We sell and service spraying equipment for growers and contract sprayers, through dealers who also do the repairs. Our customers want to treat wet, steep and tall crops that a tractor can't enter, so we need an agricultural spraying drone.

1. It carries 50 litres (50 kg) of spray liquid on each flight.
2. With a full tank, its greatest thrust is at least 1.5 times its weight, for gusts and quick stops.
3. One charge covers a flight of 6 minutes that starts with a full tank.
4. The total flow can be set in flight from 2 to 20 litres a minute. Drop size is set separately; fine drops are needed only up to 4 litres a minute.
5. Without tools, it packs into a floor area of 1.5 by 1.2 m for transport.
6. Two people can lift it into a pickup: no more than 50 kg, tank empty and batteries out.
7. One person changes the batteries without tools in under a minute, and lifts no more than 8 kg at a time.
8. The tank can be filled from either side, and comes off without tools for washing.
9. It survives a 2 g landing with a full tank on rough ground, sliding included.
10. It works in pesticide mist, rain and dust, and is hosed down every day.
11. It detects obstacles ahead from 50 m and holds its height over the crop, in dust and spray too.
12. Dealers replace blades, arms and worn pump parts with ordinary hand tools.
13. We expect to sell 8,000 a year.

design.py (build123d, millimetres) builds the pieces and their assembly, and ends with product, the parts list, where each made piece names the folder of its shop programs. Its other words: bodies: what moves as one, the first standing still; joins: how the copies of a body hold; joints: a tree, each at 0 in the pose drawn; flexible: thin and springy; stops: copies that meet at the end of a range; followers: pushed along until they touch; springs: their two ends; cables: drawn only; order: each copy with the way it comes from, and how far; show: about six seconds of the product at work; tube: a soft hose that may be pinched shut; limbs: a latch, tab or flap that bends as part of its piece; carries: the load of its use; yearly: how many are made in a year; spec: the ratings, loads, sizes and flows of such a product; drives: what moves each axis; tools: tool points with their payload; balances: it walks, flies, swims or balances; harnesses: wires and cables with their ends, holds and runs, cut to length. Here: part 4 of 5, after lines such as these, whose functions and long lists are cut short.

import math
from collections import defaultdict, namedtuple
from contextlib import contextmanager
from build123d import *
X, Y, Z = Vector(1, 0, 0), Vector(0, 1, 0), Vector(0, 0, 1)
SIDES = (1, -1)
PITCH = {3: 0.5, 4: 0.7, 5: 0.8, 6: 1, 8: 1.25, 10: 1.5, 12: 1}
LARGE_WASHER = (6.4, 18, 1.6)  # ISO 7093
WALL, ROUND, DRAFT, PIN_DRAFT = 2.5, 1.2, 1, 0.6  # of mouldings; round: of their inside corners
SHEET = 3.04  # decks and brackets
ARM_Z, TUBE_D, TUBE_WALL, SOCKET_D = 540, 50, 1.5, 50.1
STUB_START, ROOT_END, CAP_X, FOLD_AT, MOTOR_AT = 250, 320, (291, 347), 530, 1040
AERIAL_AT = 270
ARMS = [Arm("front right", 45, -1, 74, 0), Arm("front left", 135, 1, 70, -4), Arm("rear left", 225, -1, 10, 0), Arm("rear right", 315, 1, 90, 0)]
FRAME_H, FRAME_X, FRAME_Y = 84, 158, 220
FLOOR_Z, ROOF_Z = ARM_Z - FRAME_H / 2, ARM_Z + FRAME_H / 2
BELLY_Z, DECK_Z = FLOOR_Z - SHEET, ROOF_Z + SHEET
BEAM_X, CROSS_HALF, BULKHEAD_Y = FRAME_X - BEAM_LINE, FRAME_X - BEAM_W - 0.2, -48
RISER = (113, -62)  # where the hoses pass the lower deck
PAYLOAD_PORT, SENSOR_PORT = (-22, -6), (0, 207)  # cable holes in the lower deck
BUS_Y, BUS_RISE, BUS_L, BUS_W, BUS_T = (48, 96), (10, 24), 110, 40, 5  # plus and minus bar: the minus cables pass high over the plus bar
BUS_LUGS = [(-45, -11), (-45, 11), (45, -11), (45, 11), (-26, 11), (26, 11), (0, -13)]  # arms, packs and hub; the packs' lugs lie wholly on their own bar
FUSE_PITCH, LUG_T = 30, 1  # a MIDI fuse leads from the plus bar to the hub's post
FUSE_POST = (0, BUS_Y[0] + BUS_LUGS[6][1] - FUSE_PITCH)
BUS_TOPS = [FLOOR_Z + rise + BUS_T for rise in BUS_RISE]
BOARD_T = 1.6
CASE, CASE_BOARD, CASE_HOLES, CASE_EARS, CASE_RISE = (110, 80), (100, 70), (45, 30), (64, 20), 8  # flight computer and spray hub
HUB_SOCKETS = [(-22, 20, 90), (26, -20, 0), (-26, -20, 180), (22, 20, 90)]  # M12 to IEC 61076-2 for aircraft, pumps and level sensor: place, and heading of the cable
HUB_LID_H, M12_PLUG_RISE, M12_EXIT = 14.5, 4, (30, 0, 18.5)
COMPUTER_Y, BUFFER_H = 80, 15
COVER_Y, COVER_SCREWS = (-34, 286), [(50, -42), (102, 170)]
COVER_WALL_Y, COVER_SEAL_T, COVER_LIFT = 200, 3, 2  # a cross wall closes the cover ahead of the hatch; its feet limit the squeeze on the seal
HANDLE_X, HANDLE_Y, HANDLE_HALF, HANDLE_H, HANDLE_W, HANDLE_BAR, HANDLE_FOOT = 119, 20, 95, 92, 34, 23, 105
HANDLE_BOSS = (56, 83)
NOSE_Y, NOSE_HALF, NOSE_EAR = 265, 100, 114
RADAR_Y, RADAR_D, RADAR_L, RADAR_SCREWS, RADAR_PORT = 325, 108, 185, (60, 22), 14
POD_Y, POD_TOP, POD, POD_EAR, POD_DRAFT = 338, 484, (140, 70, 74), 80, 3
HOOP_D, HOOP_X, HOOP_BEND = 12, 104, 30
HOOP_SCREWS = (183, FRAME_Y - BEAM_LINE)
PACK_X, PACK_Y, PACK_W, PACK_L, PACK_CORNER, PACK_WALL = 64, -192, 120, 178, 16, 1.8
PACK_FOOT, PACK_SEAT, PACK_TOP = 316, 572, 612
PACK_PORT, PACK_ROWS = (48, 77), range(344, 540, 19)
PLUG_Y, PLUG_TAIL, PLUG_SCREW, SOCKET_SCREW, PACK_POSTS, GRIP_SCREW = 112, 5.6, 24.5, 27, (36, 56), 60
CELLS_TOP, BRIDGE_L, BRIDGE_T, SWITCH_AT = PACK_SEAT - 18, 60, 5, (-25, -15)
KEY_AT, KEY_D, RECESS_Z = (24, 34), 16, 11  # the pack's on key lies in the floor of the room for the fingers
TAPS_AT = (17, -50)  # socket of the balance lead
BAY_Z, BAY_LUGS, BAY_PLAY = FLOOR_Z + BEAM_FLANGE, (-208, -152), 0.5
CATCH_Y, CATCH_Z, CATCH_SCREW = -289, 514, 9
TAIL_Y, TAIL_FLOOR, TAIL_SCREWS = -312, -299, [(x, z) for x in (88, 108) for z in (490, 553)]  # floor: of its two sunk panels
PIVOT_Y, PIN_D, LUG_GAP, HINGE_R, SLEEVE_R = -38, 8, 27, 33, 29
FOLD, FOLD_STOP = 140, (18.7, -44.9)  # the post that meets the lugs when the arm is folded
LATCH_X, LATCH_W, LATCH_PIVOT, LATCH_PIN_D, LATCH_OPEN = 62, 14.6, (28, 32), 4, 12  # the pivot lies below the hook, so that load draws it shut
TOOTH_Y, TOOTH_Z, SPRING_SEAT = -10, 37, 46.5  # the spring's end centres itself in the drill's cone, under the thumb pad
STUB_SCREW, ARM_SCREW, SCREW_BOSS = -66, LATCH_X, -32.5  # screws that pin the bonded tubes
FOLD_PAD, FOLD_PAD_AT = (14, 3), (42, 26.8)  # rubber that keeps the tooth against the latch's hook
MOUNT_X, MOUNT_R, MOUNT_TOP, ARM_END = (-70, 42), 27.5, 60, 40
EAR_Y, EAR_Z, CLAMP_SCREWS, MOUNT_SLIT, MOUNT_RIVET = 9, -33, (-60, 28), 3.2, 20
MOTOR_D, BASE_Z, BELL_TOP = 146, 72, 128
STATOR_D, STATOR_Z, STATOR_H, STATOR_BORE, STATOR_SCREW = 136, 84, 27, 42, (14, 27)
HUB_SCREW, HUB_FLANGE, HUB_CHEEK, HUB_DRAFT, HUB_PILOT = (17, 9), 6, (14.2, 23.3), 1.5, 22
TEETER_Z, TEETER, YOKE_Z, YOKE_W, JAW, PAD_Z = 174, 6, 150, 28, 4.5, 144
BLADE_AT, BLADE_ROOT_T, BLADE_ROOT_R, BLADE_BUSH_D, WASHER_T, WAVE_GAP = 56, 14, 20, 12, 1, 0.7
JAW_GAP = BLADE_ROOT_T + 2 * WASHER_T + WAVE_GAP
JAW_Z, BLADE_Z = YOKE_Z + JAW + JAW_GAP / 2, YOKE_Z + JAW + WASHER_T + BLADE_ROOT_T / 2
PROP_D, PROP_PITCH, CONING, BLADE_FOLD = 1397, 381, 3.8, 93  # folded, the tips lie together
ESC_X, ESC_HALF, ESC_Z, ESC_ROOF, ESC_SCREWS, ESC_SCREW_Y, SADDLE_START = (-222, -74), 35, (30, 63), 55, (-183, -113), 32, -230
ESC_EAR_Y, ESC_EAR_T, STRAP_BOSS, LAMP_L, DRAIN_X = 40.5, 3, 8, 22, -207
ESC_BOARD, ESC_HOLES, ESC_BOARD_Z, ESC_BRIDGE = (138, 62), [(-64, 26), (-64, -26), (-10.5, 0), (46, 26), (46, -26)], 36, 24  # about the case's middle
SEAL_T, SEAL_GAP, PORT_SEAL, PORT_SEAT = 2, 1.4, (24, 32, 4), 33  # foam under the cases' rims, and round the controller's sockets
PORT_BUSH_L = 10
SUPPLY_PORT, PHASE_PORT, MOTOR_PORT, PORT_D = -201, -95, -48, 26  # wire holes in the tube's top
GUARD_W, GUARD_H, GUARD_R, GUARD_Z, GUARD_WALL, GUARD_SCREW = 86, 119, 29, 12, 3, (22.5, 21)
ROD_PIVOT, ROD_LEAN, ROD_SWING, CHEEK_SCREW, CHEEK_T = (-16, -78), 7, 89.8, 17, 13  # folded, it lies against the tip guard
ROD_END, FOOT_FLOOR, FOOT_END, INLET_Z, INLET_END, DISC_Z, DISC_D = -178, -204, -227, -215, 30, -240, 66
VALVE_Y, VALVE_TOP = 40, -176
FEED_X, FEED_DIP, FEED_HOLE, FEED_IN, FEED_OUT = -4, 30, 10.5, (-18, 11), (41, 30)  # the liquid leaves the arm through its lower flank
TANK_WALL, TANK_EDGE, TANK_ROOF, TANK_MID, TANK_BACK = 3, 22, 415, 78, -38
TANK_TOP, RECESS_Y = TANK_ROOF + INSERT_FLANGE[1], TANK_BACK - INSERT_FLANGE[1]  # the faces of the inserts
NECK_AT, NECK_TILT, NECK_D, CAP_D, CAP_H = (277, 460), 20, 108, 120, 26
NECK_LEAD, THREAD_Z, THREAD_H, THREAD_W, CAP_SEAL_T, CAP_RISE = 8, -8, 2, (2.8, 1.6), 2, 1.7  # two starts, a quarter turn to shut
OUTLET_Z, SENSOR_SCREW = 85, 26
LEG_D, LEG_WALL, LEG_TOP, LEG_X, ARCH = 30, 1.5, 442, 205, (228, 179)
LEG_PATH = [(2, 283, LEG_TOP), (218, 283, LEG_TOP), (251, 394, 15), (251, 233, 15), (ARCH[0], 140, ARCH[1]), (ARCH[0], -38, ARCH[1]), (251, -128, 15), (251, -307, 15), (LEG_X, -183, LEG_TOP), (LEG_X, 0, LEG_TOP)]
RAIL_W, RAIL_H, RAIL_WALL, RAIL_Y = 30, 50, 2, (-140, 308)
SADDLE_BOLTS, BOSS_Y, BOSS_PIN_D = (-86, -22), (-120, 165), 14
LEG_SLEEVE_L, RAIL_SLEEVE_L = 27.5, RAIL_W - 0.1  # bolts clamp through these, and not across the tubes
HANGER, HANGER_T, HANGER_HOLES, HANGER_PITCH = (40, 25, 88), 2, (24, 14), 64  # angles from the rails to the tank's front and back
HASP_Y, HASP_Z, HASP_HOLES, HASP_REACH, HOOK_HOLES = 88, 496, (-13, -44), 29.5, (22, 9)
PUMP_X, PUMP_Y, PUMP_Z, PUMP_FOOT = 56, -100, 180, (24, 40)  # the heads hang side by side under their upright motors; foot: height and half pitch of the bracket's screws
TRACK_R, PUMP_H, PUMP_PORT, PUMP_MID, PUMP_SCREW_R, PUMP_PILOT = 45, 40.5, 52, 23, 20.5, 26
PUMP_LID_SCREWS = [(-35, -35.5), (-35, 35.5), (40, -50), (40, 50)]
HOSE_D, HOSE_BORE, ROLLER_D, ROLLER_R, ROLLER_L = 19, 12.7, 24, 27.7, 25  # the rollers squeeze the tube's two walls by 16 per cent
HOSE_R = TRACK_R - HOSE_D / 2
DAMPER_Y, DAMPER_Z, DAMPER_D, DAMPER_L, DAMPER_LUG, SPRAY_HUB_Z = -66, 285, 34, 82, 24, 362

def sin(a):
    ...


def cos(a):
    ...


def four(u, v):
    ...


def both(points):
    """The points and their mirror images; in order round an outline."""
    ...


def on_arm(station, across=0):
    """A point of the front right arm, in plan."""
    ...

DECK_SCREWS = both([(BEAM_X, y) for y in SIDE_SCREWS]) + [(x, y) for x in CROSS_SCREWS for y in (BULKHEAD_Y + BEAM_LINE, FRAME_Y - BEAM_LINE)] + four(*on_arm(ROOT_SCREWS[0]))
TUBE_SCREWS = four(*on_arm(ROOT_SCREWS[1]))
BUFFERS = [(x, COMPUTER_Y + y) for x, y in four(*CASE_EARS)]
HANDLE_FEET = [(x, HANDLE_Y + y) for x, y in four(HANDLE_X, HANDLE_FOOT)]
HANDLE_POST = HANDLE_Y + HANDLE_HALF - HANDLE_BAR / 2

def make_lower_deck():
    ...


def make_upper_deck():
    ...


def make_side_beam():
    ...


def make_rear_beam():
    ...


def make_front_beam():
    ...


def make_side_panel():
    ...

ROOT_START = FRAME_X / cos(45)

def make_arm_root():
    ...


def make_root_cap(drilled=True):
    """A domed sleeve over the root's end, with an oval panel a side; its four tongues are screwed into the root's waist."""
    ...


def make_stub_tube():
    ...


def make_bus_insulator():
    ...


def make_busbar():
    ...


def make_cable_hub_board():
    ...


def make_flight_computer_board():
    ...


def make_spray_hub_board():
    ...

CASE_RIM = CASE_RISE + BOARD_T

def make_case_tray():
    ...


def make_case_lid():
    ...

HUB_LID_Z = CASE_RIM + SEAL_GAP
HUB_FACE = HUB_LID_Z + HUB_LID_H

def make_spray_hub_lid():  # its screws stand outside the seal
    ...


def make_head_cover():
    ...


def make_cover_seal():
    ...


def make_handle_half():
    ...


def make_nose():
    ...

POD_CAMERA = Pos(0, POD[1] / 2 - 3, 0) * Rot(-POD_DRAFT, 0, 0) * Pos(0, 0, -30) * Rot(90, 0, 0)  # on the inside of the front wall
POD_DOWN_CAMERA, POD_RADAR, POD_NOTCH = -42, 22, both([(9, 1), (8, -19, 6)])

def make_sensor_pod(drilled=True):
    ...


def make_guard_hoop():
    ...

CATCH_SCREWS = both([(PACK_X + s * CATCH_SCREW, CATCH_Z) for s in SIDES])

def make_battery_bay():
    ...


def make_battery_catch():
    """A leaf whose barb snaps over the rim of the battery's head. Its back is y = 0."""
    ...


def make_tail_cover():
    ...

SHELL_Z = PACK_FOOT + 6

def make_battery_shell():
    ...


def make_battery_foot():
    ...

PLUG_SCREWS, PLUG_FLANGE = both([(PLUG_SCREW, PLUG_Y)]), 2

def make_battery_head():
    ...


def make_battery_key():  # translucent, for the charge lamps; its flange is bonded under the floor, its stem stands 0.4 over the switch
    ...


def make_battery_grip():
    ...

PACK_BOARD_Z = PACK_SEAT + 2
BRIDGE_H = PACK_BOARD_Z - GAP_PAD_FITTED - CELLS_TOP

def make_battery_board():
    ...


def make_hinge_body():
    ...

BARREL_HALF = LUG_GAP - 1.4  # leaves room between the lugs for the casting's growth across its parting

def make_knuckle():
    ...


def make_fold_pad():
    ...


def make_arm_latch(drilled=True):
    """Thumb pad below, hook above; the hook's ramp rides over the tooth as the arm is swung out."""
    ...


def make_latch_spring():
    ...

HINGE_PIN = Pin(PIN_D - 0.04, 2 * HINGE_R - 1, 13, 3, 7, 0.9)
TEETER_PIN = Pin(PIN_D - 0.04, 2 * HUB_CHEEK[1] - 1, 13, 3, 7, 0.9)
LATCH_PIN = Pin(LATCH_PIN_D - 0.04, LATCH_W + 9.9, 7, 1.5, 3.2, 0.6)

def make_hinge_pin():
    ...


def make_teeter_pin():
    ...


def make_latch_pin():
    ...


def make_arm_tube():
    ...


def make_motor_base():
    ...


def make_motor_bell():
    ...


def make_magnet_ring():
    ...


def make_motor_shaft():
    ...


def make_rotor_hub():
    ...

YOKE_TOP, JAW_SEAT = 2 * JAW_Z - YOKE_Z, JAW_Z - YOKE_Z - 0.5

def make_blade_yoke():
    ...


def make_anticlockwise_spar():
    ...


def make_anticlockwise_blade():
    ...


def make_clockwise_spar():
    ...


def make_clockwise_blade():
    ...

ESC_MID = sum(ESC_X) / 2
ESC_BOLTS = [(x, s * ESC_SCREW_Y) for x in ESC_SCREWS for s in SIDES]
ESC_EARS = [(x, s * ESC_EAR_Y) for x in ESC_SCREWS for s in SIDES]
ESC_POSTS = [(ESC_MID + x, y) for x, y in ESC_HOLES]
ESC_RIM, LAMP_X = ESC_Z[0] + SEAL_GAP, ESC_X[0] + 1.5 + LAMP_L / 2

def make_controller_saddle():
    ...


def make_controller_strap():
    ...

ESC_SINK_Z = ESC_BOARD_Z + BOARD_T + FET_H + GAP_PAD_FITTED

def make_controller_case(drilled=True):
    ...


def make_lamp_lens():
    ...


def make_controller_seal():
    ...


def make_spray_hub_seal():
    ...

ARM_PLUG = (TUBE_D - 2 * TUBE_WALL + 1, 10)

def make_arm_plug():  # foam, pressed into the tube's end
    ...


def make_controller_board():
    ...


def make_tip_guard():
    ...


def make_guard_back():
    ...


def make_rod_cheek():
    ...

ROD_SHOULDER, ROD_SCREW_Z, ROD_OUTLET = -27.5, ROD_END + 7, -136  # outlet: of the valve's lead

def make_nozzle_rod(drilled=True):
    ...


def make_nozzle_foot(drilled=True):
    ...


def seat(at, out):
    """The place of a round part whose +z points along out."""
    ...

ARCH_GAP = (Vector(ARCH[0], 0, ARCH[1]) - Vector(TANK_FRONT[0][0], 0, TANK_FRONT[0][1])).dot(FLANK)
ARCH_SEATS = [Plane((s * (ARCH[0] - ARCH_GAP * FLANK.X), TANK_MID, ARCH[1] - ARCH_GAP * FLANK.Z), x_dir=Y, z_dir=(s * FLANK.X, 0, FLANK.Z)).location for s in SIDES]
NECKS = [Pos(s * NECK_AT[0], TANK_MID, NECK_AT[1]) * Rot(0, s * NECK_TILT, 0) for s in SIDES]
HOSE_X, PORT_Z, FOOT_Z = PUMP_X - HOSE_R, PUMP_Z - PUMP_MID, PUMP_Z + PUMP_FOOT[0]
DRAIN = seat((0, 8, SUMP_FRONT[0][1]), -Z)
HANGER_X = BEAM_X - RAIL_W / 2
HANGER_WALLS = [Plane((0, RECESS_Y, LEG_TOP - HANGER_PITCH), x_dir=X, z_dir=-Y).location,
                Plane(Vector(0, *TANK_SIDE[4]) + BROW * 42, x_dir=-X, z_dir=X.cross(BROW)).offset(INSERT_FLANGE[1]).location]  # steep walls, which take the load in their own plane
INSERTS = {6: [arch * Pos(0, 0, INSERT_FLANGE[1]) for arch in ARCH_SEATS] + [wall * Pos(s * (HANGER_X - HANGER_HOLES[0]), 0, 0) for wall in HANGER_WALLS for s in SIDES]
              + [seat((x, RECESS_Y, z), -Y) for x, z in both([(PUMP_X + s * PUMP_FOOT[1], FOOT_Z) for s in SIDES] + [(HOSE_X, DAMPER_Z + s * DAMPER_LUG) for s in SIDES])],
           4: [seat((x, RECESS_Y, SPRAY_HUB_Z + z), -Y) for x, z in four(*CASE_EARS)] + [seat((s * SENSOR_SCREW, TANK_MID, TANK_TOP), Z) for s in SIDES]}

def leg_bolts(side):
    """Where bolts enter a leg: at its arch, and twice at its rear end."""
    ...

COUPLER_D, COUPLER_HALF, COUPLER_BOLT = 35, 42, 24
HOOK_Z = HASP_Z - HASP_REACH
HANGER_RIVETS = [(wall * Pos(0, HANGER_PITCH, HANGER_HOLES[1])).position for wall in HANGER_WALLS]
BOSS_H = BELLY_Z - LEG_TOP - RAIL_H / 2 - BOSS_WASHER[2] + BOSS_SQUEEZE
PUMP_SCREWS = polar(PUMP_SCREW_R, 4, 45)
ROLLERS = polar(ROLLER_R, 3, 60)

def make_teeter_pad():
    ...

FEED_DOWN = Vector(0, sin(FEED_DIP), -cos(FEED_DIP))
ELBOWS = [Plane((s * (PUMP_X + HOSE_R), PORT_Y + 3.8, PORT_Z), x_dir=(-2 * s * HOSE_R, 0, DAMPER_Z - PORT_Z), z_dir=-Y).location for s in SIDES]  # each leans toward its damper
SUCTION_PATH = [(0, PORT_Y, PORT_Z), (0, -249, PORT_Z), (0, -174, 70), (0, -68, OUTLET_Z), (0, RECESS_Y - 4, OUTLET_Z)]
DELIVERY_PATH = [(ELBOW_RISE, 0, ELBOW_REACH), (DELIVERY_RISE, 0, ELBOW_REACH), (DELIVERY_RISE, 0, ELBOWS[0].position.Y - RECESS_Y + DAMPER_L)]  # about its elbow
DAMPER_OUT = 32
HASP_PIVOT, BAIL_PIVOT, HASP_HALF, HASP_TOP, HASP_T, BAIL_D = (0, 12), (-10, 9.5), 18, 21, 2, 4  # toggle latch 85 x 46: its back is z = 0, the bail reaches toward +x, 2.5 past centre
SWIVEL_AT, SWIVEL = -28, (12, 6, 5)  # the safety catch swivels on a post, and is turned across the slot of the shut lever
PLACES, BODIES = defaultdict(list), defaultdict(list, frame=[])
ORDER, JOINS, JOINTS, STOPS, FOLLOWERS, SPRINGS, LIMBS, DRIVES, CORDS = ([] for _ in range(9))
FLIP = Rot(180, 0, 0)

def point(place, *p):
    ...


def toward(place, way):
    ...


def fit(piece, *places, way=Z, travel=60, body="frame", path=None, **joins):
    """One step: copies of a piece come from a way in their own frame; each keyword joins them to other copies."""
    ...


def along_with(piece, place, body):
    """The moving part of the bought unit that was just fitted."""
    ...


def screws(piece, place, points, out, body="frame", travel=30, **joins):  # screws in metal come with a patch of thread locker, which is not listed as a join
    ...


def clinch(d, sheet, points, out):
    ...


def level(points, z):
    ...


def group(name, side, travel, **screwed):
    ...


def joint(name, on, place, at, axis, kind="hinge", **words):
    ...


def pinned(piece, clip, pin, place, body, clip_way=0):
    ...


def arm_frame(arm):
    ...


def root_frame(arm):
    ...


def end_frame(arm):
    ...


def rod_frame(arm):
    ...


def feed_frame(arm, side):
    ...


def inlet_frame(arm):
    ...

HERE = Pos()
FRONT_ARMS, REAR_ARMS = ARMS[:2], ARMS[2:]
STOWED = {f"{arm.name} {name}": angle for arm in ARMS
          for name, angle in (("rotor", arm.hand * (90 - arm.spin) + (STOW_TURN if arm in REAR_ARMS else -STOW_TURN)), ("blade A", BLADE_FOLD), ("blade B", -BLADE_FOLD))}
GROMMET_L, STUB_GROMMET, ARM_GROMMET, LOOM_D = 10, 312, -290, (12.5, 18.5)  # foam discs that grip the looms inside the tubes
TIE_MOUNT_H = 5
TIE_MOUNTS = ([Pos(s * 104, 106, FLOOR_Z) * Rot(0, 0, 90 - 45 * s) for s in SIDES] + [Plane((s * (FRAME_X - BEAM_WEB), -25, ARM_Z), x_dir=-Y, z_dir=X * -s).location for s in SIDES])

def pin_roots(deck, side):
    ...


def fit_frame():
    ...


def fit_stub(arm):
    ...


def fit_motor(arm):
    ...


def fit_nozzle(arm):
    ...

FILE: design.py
def fit_arm(arm):
    end, hinge, name, number = end_frame(arm), root_frame(arm) * Pos(FOLD_AT, 0, 0), arm.name + " arm", ARMS.index(arm) + 1
    latch = arm_frame(arm) * Pos(FOLD_AT + LATCH_X, 0, 0) * Rot(0, 0, 90 + 90 * arm.hand)
    joint(arm.name + " latch", "frame", latch, (0, *LATCH_PIVOT), -X, range=[0, LATCH_OPEN])
    joint(name, "frame", hinge, (0, PIVOT_Y, 0), -Z, range=[0, FOLD], after={**STOWED, arm.name + " latch": LATCH_OPEN}, holds_by=[f"Arm latch-{number}", f"Knuckle-{number}"])  # the latch holds it open only; folded, it lies free
    spring = fit("Latch spring", latch * seat((0, HINGE_R, 0), Y))
    fit("Arm latch", latch, way=Y, travel=90, body=arm.name + " latch")
    pinned("Latch pin", "Clip 3.2", LATCH_PIN, latch * Plane((LATCH_PIN.grip / 2, *LATCH_PIVOT), x_dir=-Z, z_dir=X).location, "frame")
    with group(name, toward(hinge, X), 110):
        pipe = fit("Arm tube", end, body=name)
        fit("Large loom grommet" if arm in REAR_ARMS else "Small loom grommet", end * seat((ARM_GROMMET, 0, 0), X), way=-Z, travel=240, body=name, press=pipe)
        knuckle = fit("Knuckle", hinge, way=-X, travel=90, body=name, glue=pipe)
        fit("Flanged bush", *[hinge * seat((0, PIVOT_Y, s * BARREL_HALF), Z * s) for s in SIDES], body=name, press=knuckle)
        screws("Button screw M5x10", hinge, [(ARM_SCREW, SCREW_BOSS, 0)], -Y, name)
        fit("Fold pad", hinge * seat((*FOLD_PAD_AT, 0), Y), travel=20, body=name, glue=knuckle)
        fit("Port bush", end * Pos(PHASE_PORT, 0, ESC_Z[0] - WALL - PORT_BUSH_L), travel=20, body=name, press=pipe)
        with group(arm.name + " saddle", toward(end, Z), 60):
            saddle = fit("Controller saddle", end, body=name)
            screws("Brass insert M4", end, level(ESC_EARS, ESC_RIM), Z, name, press=saddle)
            fit("Controller seal", end * Pos(ESC_MID, 0, ESC_Z[0]), body=name, glue=saddle)
            fit("Port seal", *[end * Pos(x, 0, PORT_SEAT) for x in (SUPPLY_PORT, PHASE_PORT)], body=name, glue=saddle)
        fit("Controller strap", end, way=-Z, body=name)
        screws("Tapping screw 4.2x22", end, level(ESC_BOLTS, -STRAP_BOSS), -Z, name, 50)  # these draw strap and saddle shut round the tube
        if arm in REAR_ARMS:
            mount = fit("Rear motor mount", end, way=X, travel=130, body=name, clamp=pipe)
            screws("Cap screw M5x18", end, [(x, EAR_Y, EAR_Z) for x in CLAMP_SCREWS], Y, name)
            fit("Blanking plug", feed_frame(arm, -arm.hand) * seat((0, MOUNT_R, 0), Y), travel=30, body=name, press=mount)
            fit("Cable sleeve", end * Pos(ROD_PIVOT[0], 0, EAR_Z - 5.5), way=-Z, travel=30, body=name, press=[pipe, mount])
        else:
            mount = fit("Front motor mount", end, way=X, travel=130, body=name, glue=pipe)
            screws("Blind rivet", end, [(MOUNT_RIVET, 0, -MOUNT_R)], -Z, name, crimp=pipe)
        fit("Phase grommet", end * Pos(MOTOR_PORT, 0, MOUNT_R + 1 - PORT_BUSH_L), body=name, press=[pipe, mount])
        fit_motor(arm)
        if arm in REAR_ARMS:
            fit_nozzle(arm)
    pinned("Hinge pin", "Clip 7", HINGE_PIN, arm_frame(arm) * Pos(FOLD_AT, -arm.hand * PIVOT_Y, HINGE_PIN.grip / 2), "frame")
    SPRINGS.append({"copy": spring, "from": ["frame", point(latch, 0, HINGE_R, 0)], "to": [arm.name + " latch", point(latch, 0, SPRING_SEAT, 0)]})
    STOPS.extend({"joint": name, "at": at, "between": [knuckle, f"Hinge body-{number}"]} for at in (0, FOLD))


def close_arm(arm):
    end, name = end_frame(arm), arm.name + " arm"
    with group(arm.name + " controller", toward(end, Z), 60):
        case = fit("Controller case", end, body=name)
        fit("Lamp lens", end * Pos(LAMP_X, 0, ESC_ROOF), body=name, glue=case)
        fit("Thermal pad", end * Pos(ESC_MID + ESC_BRIDGE, 0, ESC_SINK_Z) * FLIP, body=name, glue=case)
        fit("Controller board", end * Pos(ESC_MID, 0, ESC_BOARD_Z), way=-Z, body=name)
        screws("Button screw M3x8", end, level(ESC_POSTS, ESC_BOARD_Z), -Z, name)
    screws("Cap screw M4x10", end, level(ESC_EARS, ESC_RIM + ESC_EAR_T), Z, name, 45)
    fit("Arm plug", end * seat((ARM_END - ARM_PLUG[1], 0, 0), X), travel=30, body=name, press=f"Arm tube-{ARMS.index(arm) + 1}")
    back = fit("Guard back", end, way=X, body=name)
    screws("Button screw M4x12", end, [(MOUNT_X[1] + 3, *p) for p in both([GUARD_SCREW])], X, name)
    fit("Tip guard", end, way=X, travel=20, body=name, snap=back)


def fit_propeller(arm):
    hub, rotor, teeter = end_frame(arm) * Rot(0, 0, arm.spin), arm.name + " rotor", arm.name + " teeter"
    yoke = hub * Pos(0, 0, TEETER_Z) * Rot(0, arm.teeter, 0) * Pos(0, 0, -TEETER_Z)
    fit("Rotor hub", hub, body=rotor)
    screws("Cap screw M5x14", hub, level(four(*HUB_SCREW), BELL_TOP + HUB_FLANGE), Z, rotor, 70)
    rubber = fit("Teeter pad", hub * Pos(0, 0, PAD_Z), body=rotor, glue=f"Rotor hub-{ARMS.index(arm) + 1}")
    joint(teeter, rotor, hub, (0, 0, TEETER_Z), Y, range=[-TEETER - arm.teeter, TEETER - arm.teeter], holds_by=[rubber, f"Blade yoke-{ARMS.index(arm) + 1}"])
    with group(arm.name + " propeller", toward(hub, Z), 60):
        fork = fit("Blade yoke", yoke, body=teeter)
        fit("Flanged bush", *[yoke * seat((0, s * YOKE_W / 2, TEETER_Z), Y * s) for s in SIDES], body=teeter, press=fork)
        for k, letter in enumerate("AB"):
            root, name = yoke * Rot(0, 0, 180 * k) * Pos(BLADE_AT, 0, BLADE_Z), f"{arm.name} blade {letter}"
            jaws = root * Pos(0, 0, JAW_Z - BLADE_Z)
            with group(name, toward(root, X), 60):
                hand = "Anticlockwise" if arm.hand > 0 else "Clockwise"
                spar = fit(hand + " spar", root, body=name)
                blade = fit(hand + " blade", root, body=name, overmould=spar)
                fit("Blade bush", jaws * Pos(0, 0, -JAW_GAP / 2), body=teeter)
                washers = fit("Blade washer", *[root * seat((0, 0, s * BLADE_ROOT_T / 2), Z * s) for s in SIDES], body=teeter)
                fit("Blade spring", jaws * Pos(0, 0, JAW_GAP / 2 - WAVE_GAP), body=teeter)
            screws("Button screw M8x35", jaws, [(0, 0, JAW_SEAT)], Z, teeter, 45)
            screws("Lock nut M8", jaws, [(0, 0, -JAW_SEAT)], -Z, teeter)
            joint(name, teeter, root, (0, 0, 0), Z, range=[-BLADE_FOLD, BLADE_FOLD], holds_by=[washers[0], blade])
    pinned("Teeter pin", "Clip 7", TEETER_PIN, hub * Plane((0, TEETER_PIN.grip / 2, TEETER_Z), x_dir=-Z, z_dir=Y).location, rotor)


def fit_bay():
    fit("Battery bay", HERE, way=-Y, travel=150)
    screws("Tapping screw 4.2x22", HERE, level(both([(BEAM_X, y) for y in BAY_LUGS]), BELLY_Z), -Z)
    fit("Battery catch", *[Pos(s * PACK_X, CATCH_Y, CATCH_Z) for s in SIDES], way=-Y)
    screws("Tapping screw 3.5x9.5", HERE, [(x, CATCH_Y - WALL, z) for x, z in CATCH_SCREWS], -Y)
    fit("Tail cover", HERE, way=-Y, travel=160)
    screws("Tapping screw 3.5x13", HERE, [(x, TAIL_FLOOR, z) for x, z in both(TAIL_SCREWS)], -Y)


POD_AT = Pos(0, POD_Y, POD_TOP)
POD_FLOOR = POD_AT * Pos(0, 0, 3 - POD[2])
CAMERAS = [POD_FLOOR * Pos(POD_DOWN_CAMERA, 0, 0), POD_AT * POD_CAMERA]


def fit_nose():
    with group("nose", Y, 60):
        fit("Forward radar", Pos(0, RADAR_Y, ARM_Z))
        fit("Nose", Pos(0, FRAME_Y, ARM_Z), way=-Y)
        screws("Button screw M4x12", HERE, [(x, NOSE_Y - 3, ARM_Z + z) for x, z in four(*RADAR_SCREWS)], -Y, travel=70)
    screws("Button screw M5x10", HERE, [(s * NOSE_EAR, FRAME_Y + 3, ARM_Z) for s in SIDES], Y)
    with group("sensor pod", -Z, 40):
        fit("Sensor pod", POD_AT)
        fit("Terrain radar", POD_FLOOR * Pos(POD_RADAR, 0, 0), travel=90)
        screws("Button screw M3x8", POD_FLOOR, [(POD_RADAR + s * 30, 0, -3) for s in SIDES], -Z)
        for place, path in zip(CAMERAS, ([Z * 90], [Z * 10, Y * 60])):
            fit("Camera", place, path=path)
            screws("Button screw M3x8", place, [(s * 12, 0, -3) for s in SIDES], -Z)
    screws("Button screw M5x10", HERE, [(s * POD_EAR, RADAR_Y, POD_TOP - 3) for s in SIDES], -Z)
    with group("guard hoop", -Z, 120):
        hoop = fit("Guard hoop", HERE)
        fit("Hoop core", *[Pos(s * HOOP_X, 0, BELLY_Z - HOOP_D / 2) for s in SIDES], way=-Y, glue=hoop)
    screws("Button screw M4x20", HERE, [(s * HOOP_X, y, BELLY_Z - HOOP_D) for s in SIDES for y in HOOP_SCREWS], -Z)


COMPUTER = Pos(0, COMPUTER_Y, DECK_Z + BUFFER_H)
SPRAY_HUB = Pos(0, RECESS_Y, SPRAY_HUB_Z) * Rot(90, 0, 0)
HANDLES = [Pos(s * HANDLE_X, HANDLE_Y, DECK_Z) for s in SIDES]


def fit_computer():
    fit("Case tray", COMPUTER)
    screws("Button screw M4x8", COMPUTER, level(four(*CASE_EARS), WALL), Z)
    fit("Flight computer board", COMPUTER * Pos(0, 0, CASE_RISE))
    fit("Case lid", COMPUTER * Pos(0, 0, CASE_RIM))
    screws("Tapping screw 2.9x13", COMPUTER, level(four(*CASE_HOLES), CASE_RIM + 4.5), Z)


HUB_PORTS = [SPRAY_HUB * Pos(x, y, HUB_FACE) * Rot(0, 0, heading) for x, y, heading in HUB_SOCKETS]
HUB_PLUGS = [port * Pos(0, 0, M12_PLUG_RISE) for port in HUB_PORTS]


def fit_spray_hub():
    with group("spray hub", -Y, 60):
        tray = fit("Case tray", SPRAY_HUB)
        with group("spray hub board", -Y, 40):
            circuit = fit("Spray hub board", SPRAY_HUB * Pos(0, 0, CASE_RISE))
            fit("Payload socket", HUB_PORTS[0], travel=20, solder=circuit)
            fit("Hub socket", *HUB_PORTS[1:], travel=20, solder=circuit)
        screws("Tapping screw 2.9x6.5", SPRAY_HUB, level(four(*CASE_HOLES), CASE_RIM), Z)
        fit("Spray hub seal", SPRAY_HUB * Pos(0, 0, CASE_RIM), glue=tray)
        fit("Spray hub lid", SPRAY_HUB * Pos(0, 0, HUB_LID_Z))
        fit("Socket nut", *HUB_PORTS, travel=20)
    screws("Button screw M4x20", SPRAY_HUB, level(four(*CASE_EARS), HUB_LID_Z + WALL), Z)
    for number, place in enumerate(HUB_PLUGS[1:], 1):
        fit("Hub plug", place, travel=20, snap=f"Hub socket-{number}")


def fit_top():
    with group("upper deck", Z, 60):
        deck = fit("Upper deck", Pos(0, 0, ROOF_Z))
        clinch(4, deck, level(BUFFERS, ROOF_Z), -Z)
        clinch(5, deck, level(HANDLE_FEET, ROOF_Z), -Z)
        fit("Antenna grommet", *[Pos(s * HANDLE_X, HANDLE_POST, ROOF_Z) for s in SIDES], press=deck)
    pin_roots(deck, 1)
    screws("Button screw M5x10", HERE, level(DECK_SCREWS, DECK_Z), Z)
    screws("Button screw M5x22", HERE, level(TUBE_SCREWS, DECK_Z), Z)
    screws("Radio antenna", HERE, level(both([on_arm(AERIAL_AT)]), DECK_Z), Z)
    for side, handle in zip(("right", "left"), HANDLES):
        with group(side + " handle", Z, 40):
            half = fit("Handle half", handle * Rot(0, 0, 180))
            fit("Positioning antenna", handle * Pos(0, 0, HANDLE_H - HANDLE_BAR / 2), way=X, glue=half)
            fit("Handle half", handle, way=X)
            for s in SIDES:
                screws("Tapping screw 3.5x13", handle, [(s * 3, -s * HANDLE_BOSS[0], HANDLE_BOSS[1])], X * s)
    screws("Button screw M5x10", HERE, level(HANDLE_FEET, DECK_Z + 4), Z)
    screws("Rubber buffer", HERE, level(BUFFERS, DECK_Z), Z)
    fit_computer()
    fit("Cover seal", Pos(0, 0, DECK_Z), travel=110, glue=deck)
    fit("Head cover", Pos(0, 0, DECK_Z + COVER_LIFT), travel=110)
    screws("Button screw M3x8", HERE, level(both(COVER_SCREWS), DECK_Z + COVER_LIFT + WALL), Z)


PUMPS = [Plane((s * PUMP_X, PUMP_Y, PUMP_Z), x_dir=-Y, z_dir=-Z).location for s in SIDES]


def fit_pump(s, name, pump):
    middle, elbow = pump * Pos(0, 0, PUMP_MID), ELBOWS[s < 0]
    joint(name, "frame", middle, (0, 0, 0), Z * s)  # from the inner port to the outer
    damper = fit("Pulse damper", Pos(s * HOSE_X, RECESS_Y, DAMPER_Z) * Rot(0, 90 - 90 * s, 0), way=-Y, travel=100)
    screws("Button screw M6x12", HERE, [(s * HOSE_X, RECESS_Y - 3, DAMPER_Z + k * DAMPER_LUG) for k in SIDES], -Y, travel=100)
    with group(name, -Y, 160):
        fit("Pump bracket", pump)
        motor = fit("Pump motor", pump * Pos(0, 0, -SHEET), way=-Z)
        shaft = along_with("Pump shaft", pump * Pos(0, 0, -SHEET), name)
        fit("Pump housing", pump)
        screws("Button screw M4x12", pump, level(PUMP_SCREWS, 3), Z, travel=60)
        with group(name + " rotor", toward(pump, Z), 60):
            halves = [fit("Pump rotor half", middle * FLIP, body=name)]
            pins = fit("Roller pin", *[middle * Pos(*p, -16) for p in ROLLERS], body=name, press=halves)
            for k, p in enumerate(ROLLERS):
                fit("Pump roller", middle * Pos(*p, -ROLLER_L / 2), body=f"{name} roller {k + 1}")
                joint(f"{name} roller {k + 1}", name, middle, (*p, 0), Z)
            fit("Pump rotor half", middle, body=name, press=pins)
            loop = fit("Pump tube", middle, way=-X, travel=110)
            fit("Hose clip", *[middle * Plane((PUMP_PORT - 2.1, k * HOSE_R, 0), x_dir=Y * -k, z_dir=-X).location for k in SIDES], way=-Z, travel=15, clamp=loop)
            inlet = fit("Hose barb", middle * seat((PUMP_PORT + 1.7, s * HOSE_R, 0), X), press=loop)
            outlet = fit("Pump elbow", elbow, press=loop)
        fit("Pump cover", pump * Pos(0, 0, PUMP_H))
        screws("Tapping screw 3.5x13", pump, level(PUMP_LID_SCREWS, PUMP_H + WALL), Z)
        with group(name + " delivery hose", toward(elbow, X), 25):
            bend = fit("Delivery hose", elbow, press=[outlet, damper])
            fit("Hose clip", *[elbow * Plane(DELIVERY_PATH[k], x_dir=ear, z_dir=way).location for k, ear, way in ((0, Z, X), (-1, -X, Z))], way=-Z, travel=15, clamp=bend)
    screws("Button screw M6x12", HERE, [(s * PUMP_X + k * PUMP_FOOT[1], RECESS_Y - SHEET, FOOT_Z) for k in SIDES], -Y)
    strainer = fit("Sump strainer", seat((s * HOSE_X, RECESS_Y, OUTLET_Z), -Y), weld="Tank-1")
    with group(name + " suction hose", -Y, 60):
        bend = fit("Suction hose", Pos(s * HOSE_X, 0, 0), press=[inlet, strainer])
        fit("Hose clip", *[Pos(s * HOSE_X, 0, 0) * Plane(SUCTION_PATH[k], x_dir=X * s, z_dir=-Y).location for k in (0, -1)], way=-Z, travel=15, clamp=bend)
    DRIVES.append({"joint": name, "by": [motor, shaft], "rated": 2.1, "peak": 4.2, "speed": 3360})  # 20 ml a turn: 11 litres a minute


def side_of(place, s):
    """The aircraft's side s, as a sign of that place's x."""
    return s * round(toward(place, X)[0])


def tether(cap, neck):
    """A cord from the cap's rear window to a noose round the neck."""
    r, low = NECK_D / 2 + 1.4, -CAP_H
    noose = [("frame", (r * sin(a), -r * cos(a), low), (cos(a), sin(a), 0)) for a in range(30, 390, 45)]
    way = [(cap, (0, -r, CAP_RISE), (0, 0, 1)), (cap, (2, -r - 10, CAP_RISE + 4), (0.2, 0, -1)), *noose, ("frame", (r * sin(25), -r * cos(25), low), (cos(25), sin(25), 0))]
    CORDS.append({"d": 2, "finish": "white plastic", "through": [[body, point(neck, *at), toward(neck, Vector(along))] for body, at, along in way]})

def fit_module():
    with group("spray module", -Z, 120):
        tank = fit("Tank", HERE)
        for d, places in INSERTS.items():
            fit(f"Tank insert M{d}", *places, travel=20, weld=tank)
        fit("Tank drain", DRAIN, travel=20, weld=tank)
        fit("Level sensor", Pos(0, TANK_MID, TANK_TOP), travel=320)
        screws("Button screw M4x12", HERE, [(s * SENSOR_SCREW, TANK_MID, TANK_TOP + 4) for s in SIDES], Z)
        front = LEG_PATH[0][1]
        for s, side, arch, neck in zip(SIDES, ("right", "left"), ARCH_SEATS, NECKS):
            rail = Pos(s * BEAM_X, 0, LEG_TOP)
            hook = Plane((s * FRAME_X, HASP_Y, HOOK_Z), x_dir=-Z, z_dir=X * s).location
            with group(side + " rail", Z, 100):
                bar = fit("Module rail", rail)
                fit("Hasp hook", hook, travel=20)
                screws("Hook rivet", hook, [(HOOK_HOLES[0], k * HOOK_HOLES[1], HASP_T) for k in SIDES], Z, crimp=bar)
                fit("Rail sleeve", *[rail * seat((-RAIL_SLEEVE_L / 2, y, 0), X) for y in SADDLE_BOLTS], travel=40, glue=bar)
                fit("Rivet nut", *[rail * Pos(0, y, RAIL_H / 2) for y in BOSS_Y], travel=20, crimp=bar)
                for wall in HANGER_WALLS:
                    fit("Tank hanger", wall * Pos(side_of(wall, s) * HANGER_X, HANGER_PITCH / 2, 0) * Rot(0, 0, 90 + 90 * side_of(wall, s)), way=X)
                screws("Blind rivet", HERE, [(s * (HANGER_X - HANGER_T), p.Y, p.Z) for p in HANGER_RIVETS], X * -s, crimp=bar)
            for wall in HANGER_WALLS:
                screws("Button screw M6x12", wall, [(side_of(wall, s) * (HANGER_X - HANGER_HOLES[0]), 0, HANGER_T)], Z, travel=15)
            fit("Rail plug", *[rail * Plane((0, y, 0), x_dir=X, z_dir=Y * k).location for y, k in zip(RAIL_Y, (-1, 1))], press=bar)
            fit("Tank saddle", arch)
            fit("Leg saddle", Pos(s * FRAME_X, 0, LEG_TOP) * Rot(0, 90 - 90 * s, 0), way=Z * s)
            if s < 0:
                fit("Leg coupler", Pos(0, front, LEG_TOP), path=[X * -60, Z * 60])
            leg = fit(side.capitalize() + " leg", HERE, way=X * s, travel=200)
            fit("Leg plug", seat((s * LEG_X, LEG_PATH[-1][1], LEG_TOP), Y), travel=12, press=leg)
            fit("Leg sleeve", *[bolt * Pos(0, 0, -LEG_SLEEVE_L) for bolt in leg_bolts(s)], travel=35)
            screws("Button screw M6x40", arch, [(0, 0, ARCH_GAP + LEG_D / 2)], Z, travel=50)
            screws("Cap screw M6x110", HERE, [(s * (LEG_X + LEG_D / 2), y, LEG_TOP) for y in SADDLE_BOLTS], X * s, travel=120)
            screws("Large washer M6", rail, [(-s * RAIL_W / 2, y, 0) for y in SADDLE_BOLTS], X * -s)
            screws("Lock nut M6", rail, [(-s * (RAIL_W / 2 + LARGE_WASHER[2]), y, 0) for y in SADDLE_BOLTS], X * -s)
            for y in BOSS_Y:
                boss = fit("Alignment boss", rail * Pos(0, y, RAIL_H / 2))
                fit("Boss washer", rail * Pos(0, y, RAIL_H / 2 + BOSS_H), glue=boss)
            screws("Cap screw M5x16", rail, [(0, y, RAIL_H / 2 + 4) for y in BOSS_Y], Z, travel=50)
            fit("Inlet filter", neck, travel=90, rests=tank)
            with group(side + " cap", Z, 0, path=[toward(neck, Z * NECK_LEAD / 4), toward(neck, Z * 40)], lead=NECK_LEAD, at=point(neck, 0, 0, 0)):
                cap = fit("Filler cap", neck * Pos(0, 0, CAP_RISE), body=side + " cap")
                fit("Cap seal", neck * Pos(0, 0, CAP_RISE - CAP_SEAL_T), way=-Z, body=side + " cap", press=cap)
                fit("Breather valve", neck * Pos(0, 0, CAP_RISE), way=-Z, body=side + " cap", snap=cap)
            joint(side + " cap", "frame", neck, (0, 0, 0), Z, "screw", pitch=NECK_LEAD, range=[0, 90], comes_out=True)
            tether(side + " cap", neck)
        screws("Cap screw M5x45", HERE, [(s * COUPLER_BOLT, front, LEG_TOP + COUPLER_D / 2) for s in SIDES], Z, travel=55)
        screws("Lock nut M5", HERE, [(s * COUPLER_BOLT, front, LEG_TOP - COUPLER_D / 2) for s in SIDES], -Z, travel=15)
        for s, side, pump in zip(SIDES, ("right", "left"), PUMPS):
            fit_pump(s, side + " pump", pump)
        fit_spray_hub()
    fit("Payload plug", HUB_PLUGS[0], travel=20, snap="Payload socket-1")
    for k, (s, side) in enumerate(zip(SIDES, ("right", "left"))):
        hasp = Plane((s * FRAME_X, HASP_Y, HASP_Z), x_dir=-Z, z_dir=X * s).location
        fit("Hasp base", hasp, path=[X * 4, Z * 25])
        along_with("Hasp lever", hasp, side + " hasp")
        bail = along_with("Hasp bail", hasp, side + " bail")
        catch = along_with("Safety catch", hasp * Pos(SWIVEL_AT, 0, HASP_TOP + 0.2), side + " safety catch")
        screws("Button screw M4x10", hasp, [(x, 0, HASP_T) for x in HASP_HOLES], Z)
        joint(side + " safety catch", "frame", hasp, (SWIVEL_AT, 0, HASP_TOP), Z, holds_by=[catch, f"Hasp base-{k + 1}"])
        joint(side + " hasp", "frame", hasp, (HASP_PIVOT[0], 0, HASP_PIVOT[1]), Y, range=[0, 130], after={side + " safety catch": 90}, holds_by=[bail, f"Hasp hook-{k + 1}"])
        joint(side + " bail", side + " hasp", hasp, (BAIL_PIVOT[0], 0, BAIL_PIVOT[1]), -Y, range=[0, 140])
        FOLLOWERS.append({"joint": side + " bail", "between": [bail, f"Hasp hook-{k + 1}"], "toward": -1})


PACKS = [Pos(s * PACK_X, PACK_Y, 0) for s in SIDES]


def fit_battery(number, side, pack):
    name, top = side + " battery", PACK_TOP - 4
    with group(name, Z, 300):
        shell = fit("Battery shell", pack, body=name)
        fit("Battery foot", pack * Pos(0, 0, PACK_FOOT), way=-Z, body=name)
        screws("Button screw M4x12", pack, level(four(*PACK_PORT), SHELL_Z - WALL), -Z, name)
        cells = fit("Cell stack", pack, travel=270, body=name, glue=shell)
        bridge = fit("Heat bridge", pack * Pos(0, SWITCH_AT[1], CELLS_TOP), body=name, glue=shell)  # with heat-conducting epoxy
        fit("Thermal pad", pack * Pos(*SWITCH_AT, CELLS_TOP + BRIDGE_H) * Rot(0, 0, 90), body=name, glue=bridge)
        with group(name + " board", Z, 40):
            circuit = fit("Battery board", pack * Pos(0, 0, PACK_BOARD_Z), body=name)
            plug = fit("Battery plug", pack * Pos(0, PLUG_Y, PACK_SEAT), way=-Z, body=name, solder=circuit)
        JOINS.append([circuit, cells, "solder"])
        screws("Button screw M5x10", pack, level(four(*PACK_POSTS), PACK_BOARD_Z + BOARD_T), Z, name)
        with group(name + " head", Z, 60):
            head = fit("Battery head", pack * Pos(0, 0, PACK_SEAT), body=name, glue=[shell, plug])  # on a bead of sealant
            fit("Battery key", pack * Pos(*KEY_AT, PACK_SEAT + RECESS_Z), way=-Z, body=name, glue=head)
        screws("Button screw M3x6", pack, level(PLUG_SCREWS, PACK_SEAT + PLUG_FLANGE + WALL), Z, name, 50)
        screws("Button screw M4x12", pack, level(four(*PACK_PORT), PACK_SEAT + 3), Z, name, 50)
        fit("Corner bumper", *[pack * Pos(*p, top) for p in four(*PACK_PORT)], travel=20, body=name, press=head)
        fit("Battery grip", pack * Pos(0, 0, top), body=name)
        screws("Tapping screw 4.2x16", pack, [(0, s * GRIP_SCREW, PACK_TOP) for s in SIDES], Z, name)
    LIMBS.append({"name": side + " catch", "of": f"Battery catch-{number}", "box": [[-30, -4, 10], [30, 8, 90]], "at": [pack.position.X, CATCH_Y - WALL / 2, CATCH_Z + 10], "axis": [1, 0, 0], "range": [0, 4.5]})
    joint(name, "frame", pack, (0, 0, PACK_SEAT), Z, "slide", range=[0, 290], comes_out=True, after={side + " catch": 4.5}, holds_by="hand")  # lifted by its grip; let go, it drops onto its stop and the catch locks it
    STOPS.append({"joint": name, "at": 0, "between": [f"Battery head-{number}", "Battery bay-1"]})


def fit_all():
    fit_frame()
    for arm in ARMS:
        fit_stub(arm)
    screws("Button screw M5x22", HERE, level(TUBE_SCREWS, BELLY_Z), -Z)
    for arm in ARMS:
        fit_arm(arm)
    fit_nose()
    for arm in ARMS:
        close_arm(arm)
    fit_bay()
    fit_top()
    fit_module()
    for arm in ARMS:
        fit_propeller(arm)
    for number, (side, pack) in enumerate(zip(("right", "left"), PACKS), 1):
        fit_battery(number, side, pack)


fit_all()


# ---------------------------------------------------------------- wiring
# 48 V: two packs, each 125 A in loaded hover and 310 A for seconds, each with its key, precharge, switch and 250 A fuse link -> sockets -> busbars
#       -> four plug-in speed controllers (62 A each and 85 A a phase; 155 A for seconds), unfused as a blown fuse would stop a rotor,
#       and through a 30 A fuse the cable hub (14 A), which fuses two atomizers (3.1 A each) and the spray hub with its two pumps (3.1 A each).
# 12 V from the cable hub: one converter for the flight computer (which makes 5 V for the cameras), another for radars and cut-off valves, each fused.
# One CAN bus joins computer, hubs, controllers, radars and packs. The rotors are sensorless; pumps and atomizers take PWM and return their speed.
# There is no stop button: the radio link disarms the controllers, which also stop when the bus falls silent.
HARNESSES = []
BUS = [("CANH", "white", 0.05), ("CANL", "blue", 0.05)]


def socket(board_copy, number, **words):
    return {"board": board_copy, "ref": f"J{number}", **words}


def terminal(on, by, place, at, out, row=None, **words):
    return {"on": on, "by": by, "at": point(place, *at), "out": toward(place, out), **({"row": toward(place, row)} if row else {}), **words}


def lugs(number, out, **words):
    x, y = BUS_LUGS[number]
    return {pole: terminal(f"Busbar-{k + 1}", "ring M5", HERE, (x, BUS_Y[k] + y, BUS_TOPS[k]), out, Z, **words) for k, pole in enumerate(("plus", "minus"))}


def grip(by, place, at, along):
    return {"by": by, "at": point(place, *at), "along": toward(place, along)}


def cable(kind, d, start, end, cores, pins=None):
    """Cores are (net, colour, amps), in the order of the far end's pins; pins: those of the near end, if they differ."""
    return {"kind": kind, "d": d, "from": start, "to": end, "cores": [[net, str(pins[k] if pins else k + 1), str(k + 1), colour, amps] for k, (net, colour, amps) in enumerate(cores)]}


def powered_bus(feed, amps):
    return [(feed, "red", amps), *BUS, ("GND", "black", amps)]


def lead(name, after, start, end, via, kind, d, cores=None, holds=None):
    """A harness of one cable."""
    HARNESSES.append({"name": name, "after": after, "ends": {"a": start, "b": end}, "holds": holds or {}, "runs": [["a", *via, "b"]],
                      "cables": [cable(kind, d, "a", "b", cores) if cores else {"kind": kind, "d": d, "from": "a", "to": "b"}]})


HUB, FLIGHT, PAYLOAD_D = "Cable hub board-1", "Flight computer board-1", 7
HEAVY_LUG = {"mm2": 25, "amps": 130}  # DIN 46234, 5-25
BULLET = {"by": "bullet", "mm2": 16, "amps": 120}  # gold-plated 5 mm motor plugs with solder cups
HOSE = ("black PU hose 11x8", 11)
THREADED = {"fitted_in_place": True, "keyed": "labelled"}


def wire_arm(number, arm):
    frame, end, rear, controller = arm_frame(arm), end_frame(arm), arm in REAR_ARMS, f"Controller board-{number}"
    s, k = (1, 0) if "right" in arm.name else (-1, 1)
    count, size, mount, down = number - 2 * rear, "Large" if rear else "Small", TIE_MOUNTS[2 * rear + k], toward(end, -Z)
    ends = {**lugs(2 * (s > 0) + (not rear), X * s), "hub": socket(HUB, 4 + number, keyed="labelled"), "supply": socket(controller, 1, out=down, **BULLET), "bus": socket(controller, 3)}
    holds = {"tie": {"tie": f"Tie mount-{2 * rear + k + 1}", "at": point(mount, 0, 0, TIE_MOUNT_H + 7), "along": toward(mount, X)},
             "stub": grip(f"{size} loom grommet-{count}", frame, (STUB_GROMMET + GROMMET_L / 2, 0, 0), X), "arm": grip(f"{size} loom grommet-{count + 2}", end, (ARM_GROMMET + GROMMET_L / 2, 0, 0), X)}
    runs = [{"via": ["stub", 495, "arm"], "cover": "braid"}, ["arm", 120, "supply"], ["arm", 112, "bus"]]
    wires = [["+48V", "plus.1", "supply.1", "AWG8 silicone red", 62], ["GND", "minus.1", "supply.2", "AWG8 silicone black", 62]]
    cables = [cable("3x0.14 twisted flex cable", 3, "hub", "bus", [*BUS, ("GND", "black", 0.05)])]
    if rear:
        side, rod, root = "RL"[k], rod_frame(arm), [[s * BEAM_X, -118, ARM_Z], point(frame, ROOT_START, 0, 0)]
        foot, valve = rod * Rot(0, 0, 90 + 90 * arm.hand), f"Cut off valve-{count}"
        ends |= {"nozzle": socket(HUB, 3 + k, **THREADED), "atomizer": terminal(f"Atomizer motor-{count}", "lead", rod, (0, 0, FOOT_FLOOR + 42), Z, X),
                 "coil": terminal(valve, "lead", foot, (0, VALVE_Y - 8.2, VALVE_TOP - 8), Z, X), "elbow": terminal(f"Bulkhead elbow-{count}", "lead", inlet_frame(arm), (*FEED_IN, 0), -X),
                 "damper": terminal(f"Pulse damper-{k + 1}", "fitting", HERE, (s * (HOSE_X + DAMPER_OUT), DAMPER_Y, DAMPER_Z), X * s, after="@spray module")}
        holds["riser"] = grip(f"Hose grommet-{k + 1}", HERE, (s * RISER[0], RISER[1], BELLY_Z + SHEET / 2), Z)
        down_the_rod = [point(end, -50, 10 * arm.hand, -5), point(end, ROD_PIVOT[0], 0, EAR_Z), point(rod, 11, 0, 0), point(rod, 7, 0, ROD_SHOULDER - 2)]
        runs += [["plus", 130, "tie"], ["minus", 165, "tie"], ["hub", 235, "tie"], ["nozzle", 230, "tie"], {"via": ["tie", 240, *root, "stub"], "cover": "ties"},
                 ["damper", 260, "riser"], ["riser", 245, [s * 126, -85, ARM_Z + 8], root[1], "stub"], ["arm", 266, "elbow"],
                 ["arm", 515, *down_the_rod, "atomizer"], ["arm", 543, *down_the_rod, point(foot, 0, 20, ROD_OUTLET), "coil"]]
        lead(arm.name + " nozzle hose", f"Outlet elbow-{count}", terminal(f"Outlet elbow-{count}", "fitting", feed_frame(arm, arm.hand), Y * FEED_OUT[0] + FEED_DOWN * FEED_OUT[1], FEED_DOWN),
             terminal(valve, "fitting", foot, (0, VALVE_Y + 1, VALVE_TOP), Z), [205], *HOSE)
        cables += [cable("4x0.34 flex cable", 4.8, "nozzle", "atomizer", [("NOZZLE" + side, "red", 3.1), ("PWM" + side, "white", 0.01), ("GND", "black", 3.1), ("FG" + side, "yellow", 0.01)], (1, 2, 4, 5)),
                   cable("2x0.14 flex cable", 2.8, "nozzle", "coil", [("COIL" + side, "red", 0.25), ("VALVE" + side, "black", 0.25)], (3, 6)),
                   {"kind": HOSE[0], "d": HOSE[1], "from": "damper", "to": "elbow"}]
    else:
        runs += [["plus", 76, "tie"], ["minus", 62, "tie"], ["tie", 180, "stub"], ["hub", 210, point(frame, ROOT_START, 0, 0), "stub"]]
    HARNESSES.append({"name": arm.name + " loom", "after": f"Hinge pin-{number}", "ends": ends, "holds": holds, "runs": runs, "wires": wires, "cables": cables})
    HARNESSES.append({"name": arm.name + " phases", "after": f"@{arm.name} motor",
                      "ends": {"bridge": socket(controller, 2, out=down, **BULLET), "stator": terminal(f"Stator-{number}", "lead", end, (MOTOR_PORT + 1, 0, STATOR_Z), -Z, Y, pitch=7.5)},
                      "runs": [["bridge", 155, point(end, (PHASE_PORT + MOTOR_PORT) / 2, 0, -8), "stator"]],
                      "wires": [[phase, f"bridge.{n}", f"stator.{n}", "AWG6 silicone black", 85] for n, phase in enumerate("UVW", 1)]})


def wire_battery(number, s, pack):
    port, back, rings = f"Battery socket-{number}", Pos(s * PACK_X, BULKHEAD_Y, ARM_Z), lugs(4 + (s > 0), -Y, **HEAVY_LUG)
    for pole, net, colour, x, via in (("plus", "+48V", "red", -8, [107]), ("minus", "GND", "black", 8, [160, [s * 42, 30, 540]])):
        HARNESSES.append({"name": f"battery {pole} {number}", "after": port, "ends": {"socket": terminal(port, "lead", back, (s * x, 0, -4), Y), "bar": rings[pole]},
                          "runs": [["socket", *via, "bar"]], "wires": [[net, "socket.1", "bar.1", "25 mm2 silicone " + colour, 125]]})
    lead(f"battery bus {number}", port, terminal(port, "lead", back, (0, 0, 12), Y, X), socket(HUB, 8 + number, keyed="labelled"), [225, [s * 66, 70, 562]], "2x0.14 twisted cable", 2.8, BUS)
    HARNESSES.append({"name": f"balance lead {number}", "after": f"@{('right', 'left')[number - 1]} battery board",
                      "ends": {"cells": terminal(f"Cell stack-{number}", "lead", pack, (TAPS_AT[0], 0, CELLS_TOP), Z, X, pitch=1.25), "board": socket(f"Battery board-{number}", 4)},
                      "runs": [["cells", 92, point(pack, TAPS_AT[0], -35, PACK_SEAT - 12), point(pack, TAPS_AT[0], -66, PACK_SEAT - 8), "board"]],
                      "wires": [[net, f"cells.{n}", f"board.{n}", "AWG28 silicone white", 0.05] for n, net in enumerate([*(f"B{n}" for n in range(14)), "NTC"], 1)]})


def wire_avionics():
    ends = {**lugs(6, Y), "plus": terminal("Hub fuse-1", "ring M5", HERE, (*FUSE_POST, BUS_TOPS[0] + LUG_T), -Y, Z), "hub": socket(HUB, 1)}
    HARNESSES.append({"name": "hub supply", "after": HUB, "ends": ends, "runs": [["plus", 215, [0, 0, 552], [-6, 100, 562], "hub"], ["minus", 71, [0, 118, 552], "hub"]],
                      "wires": [["+48V", "plus.1", "hub.2", "AWG12 silicone red", 14], ["GND", "minus.1", "hub.1", "AWG12 silicone black", 14]]})
    to_pod = [[*SENSOR_PORT, FLOOR_Z + 8], [*SENSOR_PORT, BELLY_Z - 4], [0, POD_Y - POD[1] / 2, POD_TOP - 10]]
    lead("forward radar", "@nose", socket(HUB, 12, keyed="labelled"), terminal("Forward radar-1", "lead", HERE, (0, NOSE_Y, ARM_Z + RADAR_PORT), -Y, X), [105], "4x0.22 twisted cable", 4, powered_bus("AHEAD", 1))
    lead("terrain radar", "@sensor pod", socket(HUB, 13, keyed="labelled"), terminal("Terrain radar-1", "lead", POD_FLOOR, (POD_RADAR, 0, 18), Z, X), [235, *to_pod], "4x0.14 twisted cable", 3.4, powered_bus("BELOW", 0.2))
    lead("computer", FLIGHT, socket(HUB, 11, keyed="labelled"), socket(FLIGHT, 1), [165], "4x0.22 twisted cable", 4, powered_bus("+12V", 0.8))
    for k, s in enumerate(SIDES):
        side, hatch, (x, y) = "RL"[k], [s * 45, 150, ROOF_Z - 8], on_arm(AERIAL_AT)
        lead(f"camera {k + 1}", FLIGHT, socket(FLIGHT, 2 + 3 * k, keyed="labelled"), terminal(f"Camera-{k + 1}", "lead", CAMERAS[k], (0, 0, 16), Z, X), [(365, 340)[k], [s * 14, 168, 570], *to_pod], "4x0.08 twisted cable", 3,
             [("+5V", "red", 0.2), ("DM" + side, "white", 0.01), ("DP" + side, "green", 0.01), ("GND", "black", 0.2)])
        lead(f"radio antenna {k + 1}", FLIGHT, socket(FLIGHT, 3 + 3 * k, exit=[-s, 0, 0], keyed="labelled"), terminal(f"Radio antenna-{k + 1}", "lead", HERE, (s * x, y, DECK_Z - 13), -Z),
             [270, hatch, [s * FRAME_X, FRAME_X, ARM_Z + 12]], "coax", 1.13)
        lead(f"positioning antenna {k + 1}", FLIGHT, socket(FLIGHT, 4 + 3 * k, exit=[-s, 0, 0], keyed="labelled"), terminal(f"Positioning antenna-{k + 1}", "lead", HANDLES[k], (0, 35, HANDLE_H - 17), Y),
             [290, [s * 60, 134, ROOF_Z - 8], [s * 100, HANDLE_POST, ROOF_Z - 18], [s * HANDLE_X, HANDLE_POST, DECK_Z], [s * HANDLE_X, HANDLE_POST, DECK_Z + 55]], "coax", 1.13)


def hub_plug(number, **words):
    kind, by = ("Hub", "M12 4") if number else ("Payload", "M12 power 4")
    return terminal(f"{kind} socket-{number or 1}", by, HUB_PLUGS[number], M12_EXIT, X, drawn=f"{kind} plug-{number or 1}", keyed="labelled", **words)


def wire_module():
    feed = [("PAYLOAD>+48V", "red", 6.4), BUS[0], ("GND", "black", 6.4), BUS[1]]
    lead("payload", HUB, socket(HUB, 2, **THREADED), hub_plug(0, after="Payload plug-1"), [215, [14, 70, 570], "port", 135], "4x1.0 twisted flex cable", PAYLOAD_D, feed,
         {"port": grip("Cable grommet-1", HERE, (*PAYLOAD_PORT, BELLY_Z + SHEET / 2), Z)})
    lead("level sensor", "Hub plug-3", hub_plug(3), terminal("Level sensor-1", "lead", HERE, (0, TANK_MID - 15, TANK_TOP + 11), -Y, X), [180], "3x0.14 cable", 3,
         [("+3V3", "red", 0.02), ("LEVEL", "white", 0.01), ("GND", "black", 0.02)])
    for k, s in enumerate(SIDES):
        side = "RL"[k]
        lead(f"pump {k + 1}", f"Hub plug-{k + 1}", hub_plug(k + 1), terminal(f"Pump motor-{k + 1}", "lead", HERE, (s * (PUMP_X + 26), PUMP_Y, PUMP_Z + 76), X * s, Y), [160], "4x0.34 flex cable", 4.8,
             [("PUMP" + side, "red", 3.1), ("PWM" + side, "white", 0.01), ("GND", "black", 3.1), ("FG" + side, "yellow", 0.01)])


def wire_all():
    for number, arm in enumerate(ARMS, 1):
        wire_arm(number, arm)
    for number, (s, pack) in enumerate(zip(SIDES, PACKS), 1):
        wire_battery(number, s, pack)
    wire_avionics()
    wire_module()


wire_all()

# ---------------------------------------------------------------- the product
def copies(name, piece):
    return [place * piece for place in PLACES[name]]


def tapped(d, mouths, run, male=False):
    return [{"male": male, "d": d, "pitch": PITCH[d], "from": list(p), "to": list(Vector(p) + run)} for p in mouths]


def every(joints, value):
    return {j["name"]: value for j in JOINTS if j["name"].endswith(joints)}


if __name__ == "__main__":
    assembly = Compound(children=[
        *copies("Lower deck", make_lower_deck()),  # Lower deck
        *copies("Upper deck", make_upper_deck()),  # Upper deck
        *copies("Side beam", make_side_beam()),  # Side beam
        *copies("Side panel", make_side_panel()),  # Side panel
        *copies("Rear beam", make_rear_beam()),  # Rear beam
        *copies("Front beam", make_front_beam()),  # Front beam
        *copies("Arm root", make_arm_root()),  # Arm root
        *copies("Root cap", make_root_cap()),  # Root cap
        *copies("Stub tube", make_stub_tube()),  # Stub tube
        *copies("Bus insulator", make_bus_insulator()),  # Bus insulator
        *copies("Busbar", make_busbar()),  # Busbar
        *copies("Cable hub board", make_cable_hub_board()),  # Cable hub board
        *copies("Flight computer board", make_flight_computer_board()),  # Flight computer board
        *copies("Spray hub board", make_spray_hub_board()),  # Spray hub board
        *copies("Case tray", make_case_tray()),  # Case tray
        *copies("Case lid", make_case_lid()),  # Case lid
        *copies("Spray hub lid", make_spray_hub_lid()),  # Spray hub lid
        *copies("Spray hub seal", make_spray_hub_seal()),  # Spray hub seal
        *copies("Head cover", make_head_cover()),  # Head cover
        *copies("Cover seal", make_cover_seal()),  # Cover seal
        *copies("Handle half", make_handle_half()),  # Handle half
        *copies("Nose", make_nose()),  # Nose
        *copies("Sensor pod", make_sensor_pod()),  # Sensor pod
        *copies("Guard hoop", make_guard_hoop()),  # Guard hoop
        *copies("Battery bay", make_battery_bay()),  # Battery bay
        *copies("Battery catch", make_battery_catch()),  # Battery catch
        *copies("Tail cover", make_tail_cover()),  # Tail cover
        *copies("Battery shell", make_battery_shell()),  # Battery shell
        *copies("Battery foot", make_battery_foot()),  # Battery foot
        *copies("Battery head", make_battery_head()),  # Battery head
        *copies("Battery grip", make_battery_grip()),  # Battery grip
        *copies("Battery key", make_battery_key()),  # Battery key
        *copies("Battery board", make_battery_board()),  # Battery board
        *copies("Hinge body", make_hinge_body()),  # Hinge body
        *copies("Knuckle", make_knuckle()),  # Knuckle
        *copies("Fold pad", make_fold_pad()),  # Fold pad
        *copies("Arm latch", make_arm_latch()),  # Arm latch
        *copies("Latch spring", make_latch_spring()),  # Latch spring
        *copies("Hinge pin", make_hinge_pin()),  # Hinge pin
        *copies("Teeter pin", make_teeter_pin()),  # Teeter pin
        *copies("Latch pin", make_latch_pin()),  # Latch pin
        *copies("Arm tube", make_arm_tube()),  # Arm tube
        *copies("Arm plug", make_arm_plug()),  # Arm plug
        *copies("Motor base", make_motor_base()),  # Motor base
        *copies("Motor bell", make_motor_bell()),  # Motor bell
        *copies("Magnet ring", make_magnet_ring()),  # Magnet ring
        *copies("Motor shaft", make_motor_shaft()),  # Motor shaft
        *copies("Rotor hub", make_rotor_hub()),  # Rotor hub
        *copies("Teeter pad", make_teeter_pad()),  # Teeter pad
        *copies("Blade yoke", make_blade_yoke()),  # Blade yoke
        *copies("Anticlockwise spar", make_anticlockwise_spar()),  # Anticlockwise spar
        *copies("Clockwise spar", make_clockwise_spar()),  # Clockwise spar
        *copies("Anticlockwise blade", make_anticlockwise_blade()),  # Anticlockwise blade
        *copies("Clockwise blade", make_clockwise_blade()),  # Clockwise blade
        *copies("Controller saddle", make_controller_saddle()),  # Controller saddle
        *copies("Controller strap", make_controller_strap()),  # Controller strap
        *copies("Controller case", make_controller_case()),  # Controller case
        *copies("Controller seal", make_controller_seal()),  # Controller seal
        *copies("Lamp lens", make_lamp_lens()),  # Lamp lens
        *copies("Controller board", make_controller_board()),  # Controller board
        *copies("Guard back", make_guard_back()),  # Guard back
        *copies("Tip guard", make_tip_guard()),  # Tip guard
        *copies("Rod cheek", make_rod_cheek()),  # Rod cheek
        *copies("Nozzle rod", make_nozzle_rod()),  # Nozzle rod
        *copies("Nozzle foot", make_nozzle_foot()),  # Nozzle foot
